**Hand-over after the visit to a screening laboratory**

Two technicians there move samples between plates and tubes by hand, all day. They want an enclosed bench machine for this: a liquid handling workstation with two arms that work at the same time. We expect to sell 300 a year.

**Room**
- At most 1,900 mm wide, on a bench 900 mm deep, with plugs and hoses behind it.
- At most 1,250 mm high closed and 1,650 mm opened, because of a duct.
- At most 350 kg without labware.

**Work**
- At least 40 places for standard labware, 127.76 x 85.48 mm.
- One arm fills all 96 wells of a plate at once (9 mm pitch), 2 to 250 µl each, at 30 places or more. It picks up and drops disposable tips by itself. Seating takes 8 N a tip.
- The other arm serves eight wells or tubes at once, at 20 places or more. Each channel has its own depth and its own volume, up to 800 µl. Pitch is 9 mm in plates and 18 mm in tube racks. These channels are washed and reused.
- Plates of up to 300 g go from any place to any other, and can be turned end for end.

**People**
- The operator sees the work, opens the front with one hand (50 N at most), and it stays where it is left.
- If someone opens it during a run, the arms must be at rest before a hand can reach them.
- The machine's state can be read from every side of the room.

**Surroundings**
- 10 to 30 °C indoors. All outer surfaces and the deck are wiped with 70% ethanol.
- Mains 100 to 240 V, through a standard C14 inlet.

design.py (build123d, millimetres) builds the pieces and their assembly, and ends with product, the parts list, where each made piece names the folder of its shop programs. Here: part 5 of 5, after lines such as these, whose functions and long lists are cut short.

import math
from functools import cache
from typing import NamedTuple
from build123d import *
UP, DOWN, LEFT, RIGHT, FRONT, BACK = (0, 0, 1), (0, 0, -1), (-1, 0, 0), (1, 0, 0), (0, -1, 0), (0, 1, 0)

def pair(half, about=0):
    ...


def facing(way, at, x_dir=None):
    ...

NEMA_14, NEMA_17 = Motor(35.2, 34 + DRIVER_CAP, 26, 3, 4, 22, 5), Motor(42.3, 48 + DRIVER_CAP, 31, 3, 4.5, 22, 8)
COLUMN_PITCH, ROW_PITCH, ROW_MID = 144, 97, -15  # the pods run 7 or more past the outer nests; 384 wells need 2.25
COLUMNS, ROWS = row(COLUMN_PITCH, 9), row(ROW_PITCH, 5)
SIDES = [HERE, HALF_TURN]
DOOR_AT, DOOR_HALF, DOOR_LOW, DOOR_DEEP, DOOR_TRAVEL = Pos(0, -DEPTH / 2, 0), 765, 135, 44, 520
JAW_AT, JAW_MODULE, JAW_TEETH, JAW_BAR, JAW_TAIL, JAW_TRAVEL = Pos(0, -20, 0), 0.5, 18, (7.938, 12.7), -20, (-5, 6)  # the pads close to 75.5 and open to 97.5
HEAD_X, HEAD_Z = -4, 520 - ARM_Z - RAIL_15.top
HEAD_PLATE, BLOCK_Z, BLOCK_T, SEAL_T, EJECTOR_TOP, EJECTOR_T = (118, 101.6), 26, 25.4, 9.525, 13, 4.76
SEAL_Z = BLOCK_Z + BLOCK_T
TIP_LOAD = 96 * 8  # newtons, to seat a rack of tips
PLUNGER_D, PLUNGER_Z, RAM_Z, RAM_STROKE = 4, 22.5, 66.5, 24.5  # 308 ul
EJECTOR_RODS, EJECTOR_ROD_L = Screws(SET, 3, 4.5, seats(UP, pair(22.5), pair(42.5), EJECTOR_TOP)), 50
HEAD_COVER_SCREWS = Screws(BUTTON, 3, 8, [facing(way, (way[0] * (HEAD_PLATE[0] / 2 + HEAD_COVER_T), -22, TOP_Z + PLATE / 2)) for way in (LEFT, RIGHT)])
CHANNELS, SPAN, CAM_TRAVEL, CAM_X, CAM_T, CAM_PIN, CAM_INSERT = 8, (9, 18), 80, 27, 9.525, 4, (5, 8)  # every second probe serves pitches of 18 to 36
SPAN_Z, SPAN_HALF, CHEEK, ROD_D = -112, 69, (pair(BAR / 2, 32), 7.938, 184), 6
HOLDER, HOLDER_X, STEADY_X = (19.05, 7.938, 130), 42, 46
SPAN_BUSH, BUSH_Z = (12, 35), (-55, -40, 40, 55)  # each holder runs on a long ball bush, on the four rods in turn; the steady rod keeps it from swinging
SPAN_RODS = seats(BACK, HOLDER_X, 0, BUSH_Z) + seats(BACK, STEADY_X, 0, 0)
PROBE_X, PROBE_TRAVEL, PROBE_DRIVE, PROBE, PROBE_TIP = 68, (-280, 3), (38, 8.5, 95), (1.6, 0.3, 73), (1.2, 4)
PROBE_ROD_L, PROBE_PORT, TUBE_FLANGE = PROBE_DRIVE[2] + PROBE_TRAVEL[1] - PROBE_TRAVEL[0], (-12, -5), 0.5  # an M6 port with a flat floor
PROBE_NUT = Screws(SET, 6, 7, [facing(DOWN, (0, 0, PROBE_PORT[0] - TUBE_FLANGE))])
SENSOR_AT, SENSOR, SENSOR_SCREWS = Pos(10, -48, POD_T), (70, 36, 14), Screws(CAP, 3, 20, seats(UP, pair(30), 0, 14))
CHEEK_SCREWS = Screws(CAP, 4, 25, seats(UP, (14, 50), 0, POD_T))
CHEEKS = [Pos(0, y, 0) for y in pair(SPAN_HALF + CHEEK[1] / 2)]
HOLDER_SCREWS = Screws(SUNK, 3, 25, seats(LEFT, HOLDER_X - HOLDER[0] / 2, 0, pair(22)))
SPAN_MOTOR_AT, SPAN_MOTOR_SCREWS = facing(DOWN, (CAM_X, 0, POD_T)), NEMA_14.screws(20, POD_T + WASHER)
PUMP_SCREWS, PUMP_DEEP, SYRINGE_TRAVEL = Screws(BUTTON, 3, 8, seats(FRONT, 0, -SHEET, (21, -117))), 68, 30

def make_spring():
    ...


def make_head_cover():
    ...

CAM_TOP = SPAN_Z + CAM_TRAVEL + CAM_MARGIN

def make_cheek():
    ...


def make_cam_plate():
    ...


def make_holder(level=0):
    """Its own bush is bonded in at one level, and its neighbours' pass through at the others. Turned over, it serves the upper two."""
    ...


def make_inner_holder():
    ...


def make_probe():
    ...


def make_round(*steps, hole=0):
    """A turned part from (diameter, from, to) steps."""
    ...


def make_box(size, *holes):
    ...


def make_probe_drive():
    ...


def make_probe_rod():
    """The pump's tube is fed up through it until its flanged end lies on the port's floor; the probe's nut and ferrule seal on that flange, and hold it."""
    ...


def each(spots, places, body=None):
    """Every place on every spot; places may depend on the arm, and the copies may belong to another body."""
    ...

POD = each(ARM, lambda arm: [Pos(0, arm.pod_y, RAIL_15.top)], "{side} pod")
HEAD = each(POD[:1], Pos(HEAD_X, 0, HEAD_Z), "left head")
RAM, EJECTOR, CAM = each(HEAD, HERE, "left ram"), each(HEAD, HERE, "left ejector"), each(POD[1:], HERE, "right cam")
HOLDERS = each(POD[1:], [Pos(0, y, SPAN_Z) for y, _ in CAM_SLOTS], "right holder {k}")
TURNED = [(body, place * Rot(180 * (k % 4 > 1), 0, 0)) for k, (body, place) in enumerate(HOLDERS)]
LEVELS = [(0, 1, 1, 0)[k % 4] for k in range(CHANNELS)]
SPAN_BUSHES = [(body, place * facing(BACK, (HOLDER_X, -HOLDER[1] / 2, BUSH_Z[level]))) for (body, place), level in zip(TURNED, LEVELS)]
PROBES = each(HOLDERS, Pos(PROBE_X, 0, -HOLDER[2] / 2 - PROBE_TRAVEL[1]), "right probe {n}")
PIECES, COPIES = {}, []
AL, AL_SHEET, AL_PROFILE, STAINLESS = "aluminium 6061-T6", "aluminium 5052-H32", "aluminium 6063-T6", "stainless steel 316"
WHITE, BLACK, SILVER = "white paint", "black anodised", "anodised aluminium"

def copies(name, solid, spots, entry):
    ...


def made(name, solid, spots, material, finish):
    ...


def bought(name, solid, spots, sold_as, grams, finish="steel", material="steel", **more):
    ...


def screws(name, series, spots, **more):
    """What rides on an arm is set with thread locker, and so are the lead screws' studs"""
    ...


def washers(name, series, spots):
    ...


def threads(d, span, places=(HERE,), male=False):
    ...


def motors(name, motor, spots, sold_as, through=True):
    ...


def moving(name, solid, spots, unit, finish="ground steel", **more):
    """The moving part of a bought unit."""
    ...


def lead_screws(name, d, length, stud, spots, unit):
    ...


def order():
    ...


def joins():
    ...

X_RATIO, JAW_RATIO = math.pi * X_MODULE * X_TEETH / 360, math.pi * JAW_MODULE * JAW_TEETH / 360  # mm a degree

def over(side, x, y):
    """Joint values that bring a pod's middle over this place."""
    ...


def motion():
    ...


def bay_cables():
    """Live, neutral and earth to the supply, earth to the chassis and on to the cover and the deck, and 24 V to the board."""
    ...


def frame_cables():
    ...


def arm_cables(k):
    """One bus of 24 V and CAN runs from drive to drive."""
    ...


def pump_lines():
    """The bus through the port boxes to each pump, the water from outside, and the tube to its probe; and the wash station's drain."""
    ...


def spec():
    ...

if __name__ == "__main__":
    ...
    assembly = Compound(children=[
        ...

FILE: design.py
        *bought("Ejector rod", make_round((3, -4.5, 0), (3.98, 0, EJECTOR_ROD_L), (7, EJECTOR_ROD_L, EJECTOR_ROD_L + 3)), each(EJECTOR, EJECTOR_RODS.seats), "shoulder screw 4 x 50, M3, stainless", 6, threads=threads(3, (0, -4.5), male=True)),  # Ejector rod
        *bought("Ejector sleeve", make_round((7, 0, BLOCK_Z - EJECTOR_TOP), hole=4.1), each(EJECTOR, EJECTOR_RODS.seats), "spacer sleeve 4.1 x 7 x 13, stainless", 3),  # Ejector sleeve
        *made("Ejector spring", make_spring(), each(HEAD, [seat * Pos(0, 0, SEAL_Z - EJECTOR_TOP) for seat in EJECTOR_RODS.seats]), "stainless steel 304", "stainless steel"),  # Ejector spring
        *made("Head cover", make_head_cover(), each(HEAD, SIDES), AL_SHEET, "#d8d8da paint"),  # Head cover
        *screws("Head cover screw", HEAD_COVER_SCREWS, each(HEAD, SIDES)),  # Head cover screw
        *made("Cheek", make_cheek(), each(POD[1:], CHEEKS), AL, BLACK),  # Cheek
        *screws("Cheek screw", CHEEK_SCREWS, each(POD[1:], CHEEKS)),  # Cheek screw
        *bought("Span rod", make_round((ROD_D, *pair(SPAN_HALF + CHEEK[1]))), each(each(POD[1:], Pos(0, 0, SPAN_Z)), SPAN_RODS), "hardened and ground shaft 6 h6 x 154", 34, "ground steel", "hardened shaft steel"),  # Span rod
        *made("Cam plate", make_cam_plate(), CAM, "acetal (POM)", "black plastic"),  # Cam plate
        *copies("Cam insert", make_round((CAM_INSERT[0], -CAM_INSERT[1], 0), hole=4), each(CAM, Pos(CAM_X, 0, CAM_TOP)), {"bought": "INSERT M4x8"}),  # Cam insert
        *motors("Span motor", NEMA_14, each(POD[1:], SPAN_MOTOR_AT), "self-locking non-captive linear stepper actuator 14, 5 x 1, 195 long, 100 N"),  # Span motor
        *washers("Span motor washer", SPAN_MOTOR_SCREWS, each(POD[1:], SPAN_MOTOR_AT)),  # Span motor washer
        *screws("Span motor screw", SPAN_MOTOR_SCREWS, each(POD[1:], SPAN_MOTOR_AT)),  # Span motor screw
        *lead_screws("Span lead screw", NEMA_14.shaft, 195, (4, 8), each(CAM, Pos(CAM_X, 0, CAM_TOP)), "Span motor"),  # Span lead screw
        *made("Holder", make_holder(), [spot for spot, level in zip(TURNED, LEVELS) if not level], "brass C360", "brass"),  # Holder
        *made("Inner holder", make_inner_holder(), [spot for spot, level in zip(TURNED, LEVELS) if level], "brass C360", "brass"),  # Inner holder
        *bought("Span bush", make_round((SPAN_BUSH[0], 0, SPAN_BUSH[1]), hole=ROD_D + 0.01), SPAN_BUSHES, "linear ball bush 6 x 12 x 35, long, sealed and greased, 320 N", 16),  # Span bush
        *copies("Cam pin", make_round((CAM_PIN, 0, 14)), each(HOLDERS, facing(RIGHT, (CAM_X, 0, 0))), {"bought": "ISO2338 4x14"}),  # Cam pin
        *bought("Probe drive", make_probe_drive(), HOLDERS, "self-locking pipettor linear actuator for 9 mm pitch, hollow rod with M6 port, stroke 283, 20 N, 24 V, with CAN driver and encoder", 140, "black paint", threads=threads(3, (-HOLDER[0], -26.5), HOLDER_SCREWS.seats)),  # Probe drive
        *screws("Holder screw", HOLDER_SCREWS, HOLDERS),  # Holder screw
        *moving("Probe rod", make_probe_rod(), PROBES, "Probe drive", threads=threads(PROBE_NUT.d, PROBE_PORT)),  # Probe rod
        *made("Probe", make_probe(), each(PROBES, Pos(0, 0, PROBE_PORT[1] - TUBE_FLANGE - PROBE[2])), STAINLESS, "stainless steel"),  # Probe
        *bought("Probe nut", make_round((PROBE_NUT.d, -PROBE_NUT.length, 0), (8, 0, 6), hole=PROBE[0]), each(PROBES, PROBE_NUT.seats), "finger-tight tube fitting M6 with ferrule for tube 1.6, PEEK", 0.6, "#c8b48c plastic", "PEEK", threads=threads(PROBE_NUT.d, (0, -PROBE_NUT.length), male=True)),  # Probe nut
        *bought("Level sensor", make_box(SENSOR, SENSOR_SCREWS), each(POD[1:], SENSOR_AT), "capacitive liquid level sensor module, 8 channels, 24 V, CAN", 40, "black plastic", "ABS"),  # Level sensor
        *screws("Sensor screw", SENSOR_SCREWS, each(POD[1:], SENSOR_AT)),  # Sensor screw
    ])
    product = {
        "name": "Dual-arm liquid handling workstation",
        "yearly": 300,
        "pieces": PIECES,
        "bodies": {body: [copy for copy, on, _ in COPIES if on == body] for _, body, _ in COPIES},
        "joins": joins(),
        **motion(),
        "cables": bay_cables() + frame_cables() + arm_cables(0) + arm_cables(1) + pump_lines(),
        "carries": [{"on": ["Nest plate-4"], "newtons": TIP_LOAD}],
        "spec": spec(),
        "order": order(),
        "show": [
            {"light": True, "seconds": 0.5},
            {"move": {**over("left", COLUMNS[3] - HEAD_X, ROW_MID + ROWS[0]), **over("right", COLUMNS[7] - PROBE_X, ROW_MID + ROWS[3])}, "seconds": 1.2},
            {"move": {"head": -160, "span": CAM_TRAVEL, "right gripper": -55, "right wrist": 90, "right grip": JAW_TRAVEL[1] / JAW_RATIO}, "seconds": 1},
            {"move": {"ram": RAM_STROKE, "span": 0, "right gripper": 0, "right wrist": 0, "right grip": 0, **{f"syringe {n + 1}": SYRINGE_TRAVEL for n in range(CHANNELS)}}, "seconds": 0.7},
            {"move": {"head": 0, **{f"probe {n + 1}": -260 for n in range(CHANNELS)}}, "seconds": 0.9},
            {"move": {f"probe {n + 1}": 0 for n in range(CHANNELS)}, "seconds": 0.6},
            {"move": {"door": DOOR_TRAVEL}, "seconds": 1.3}],
    }
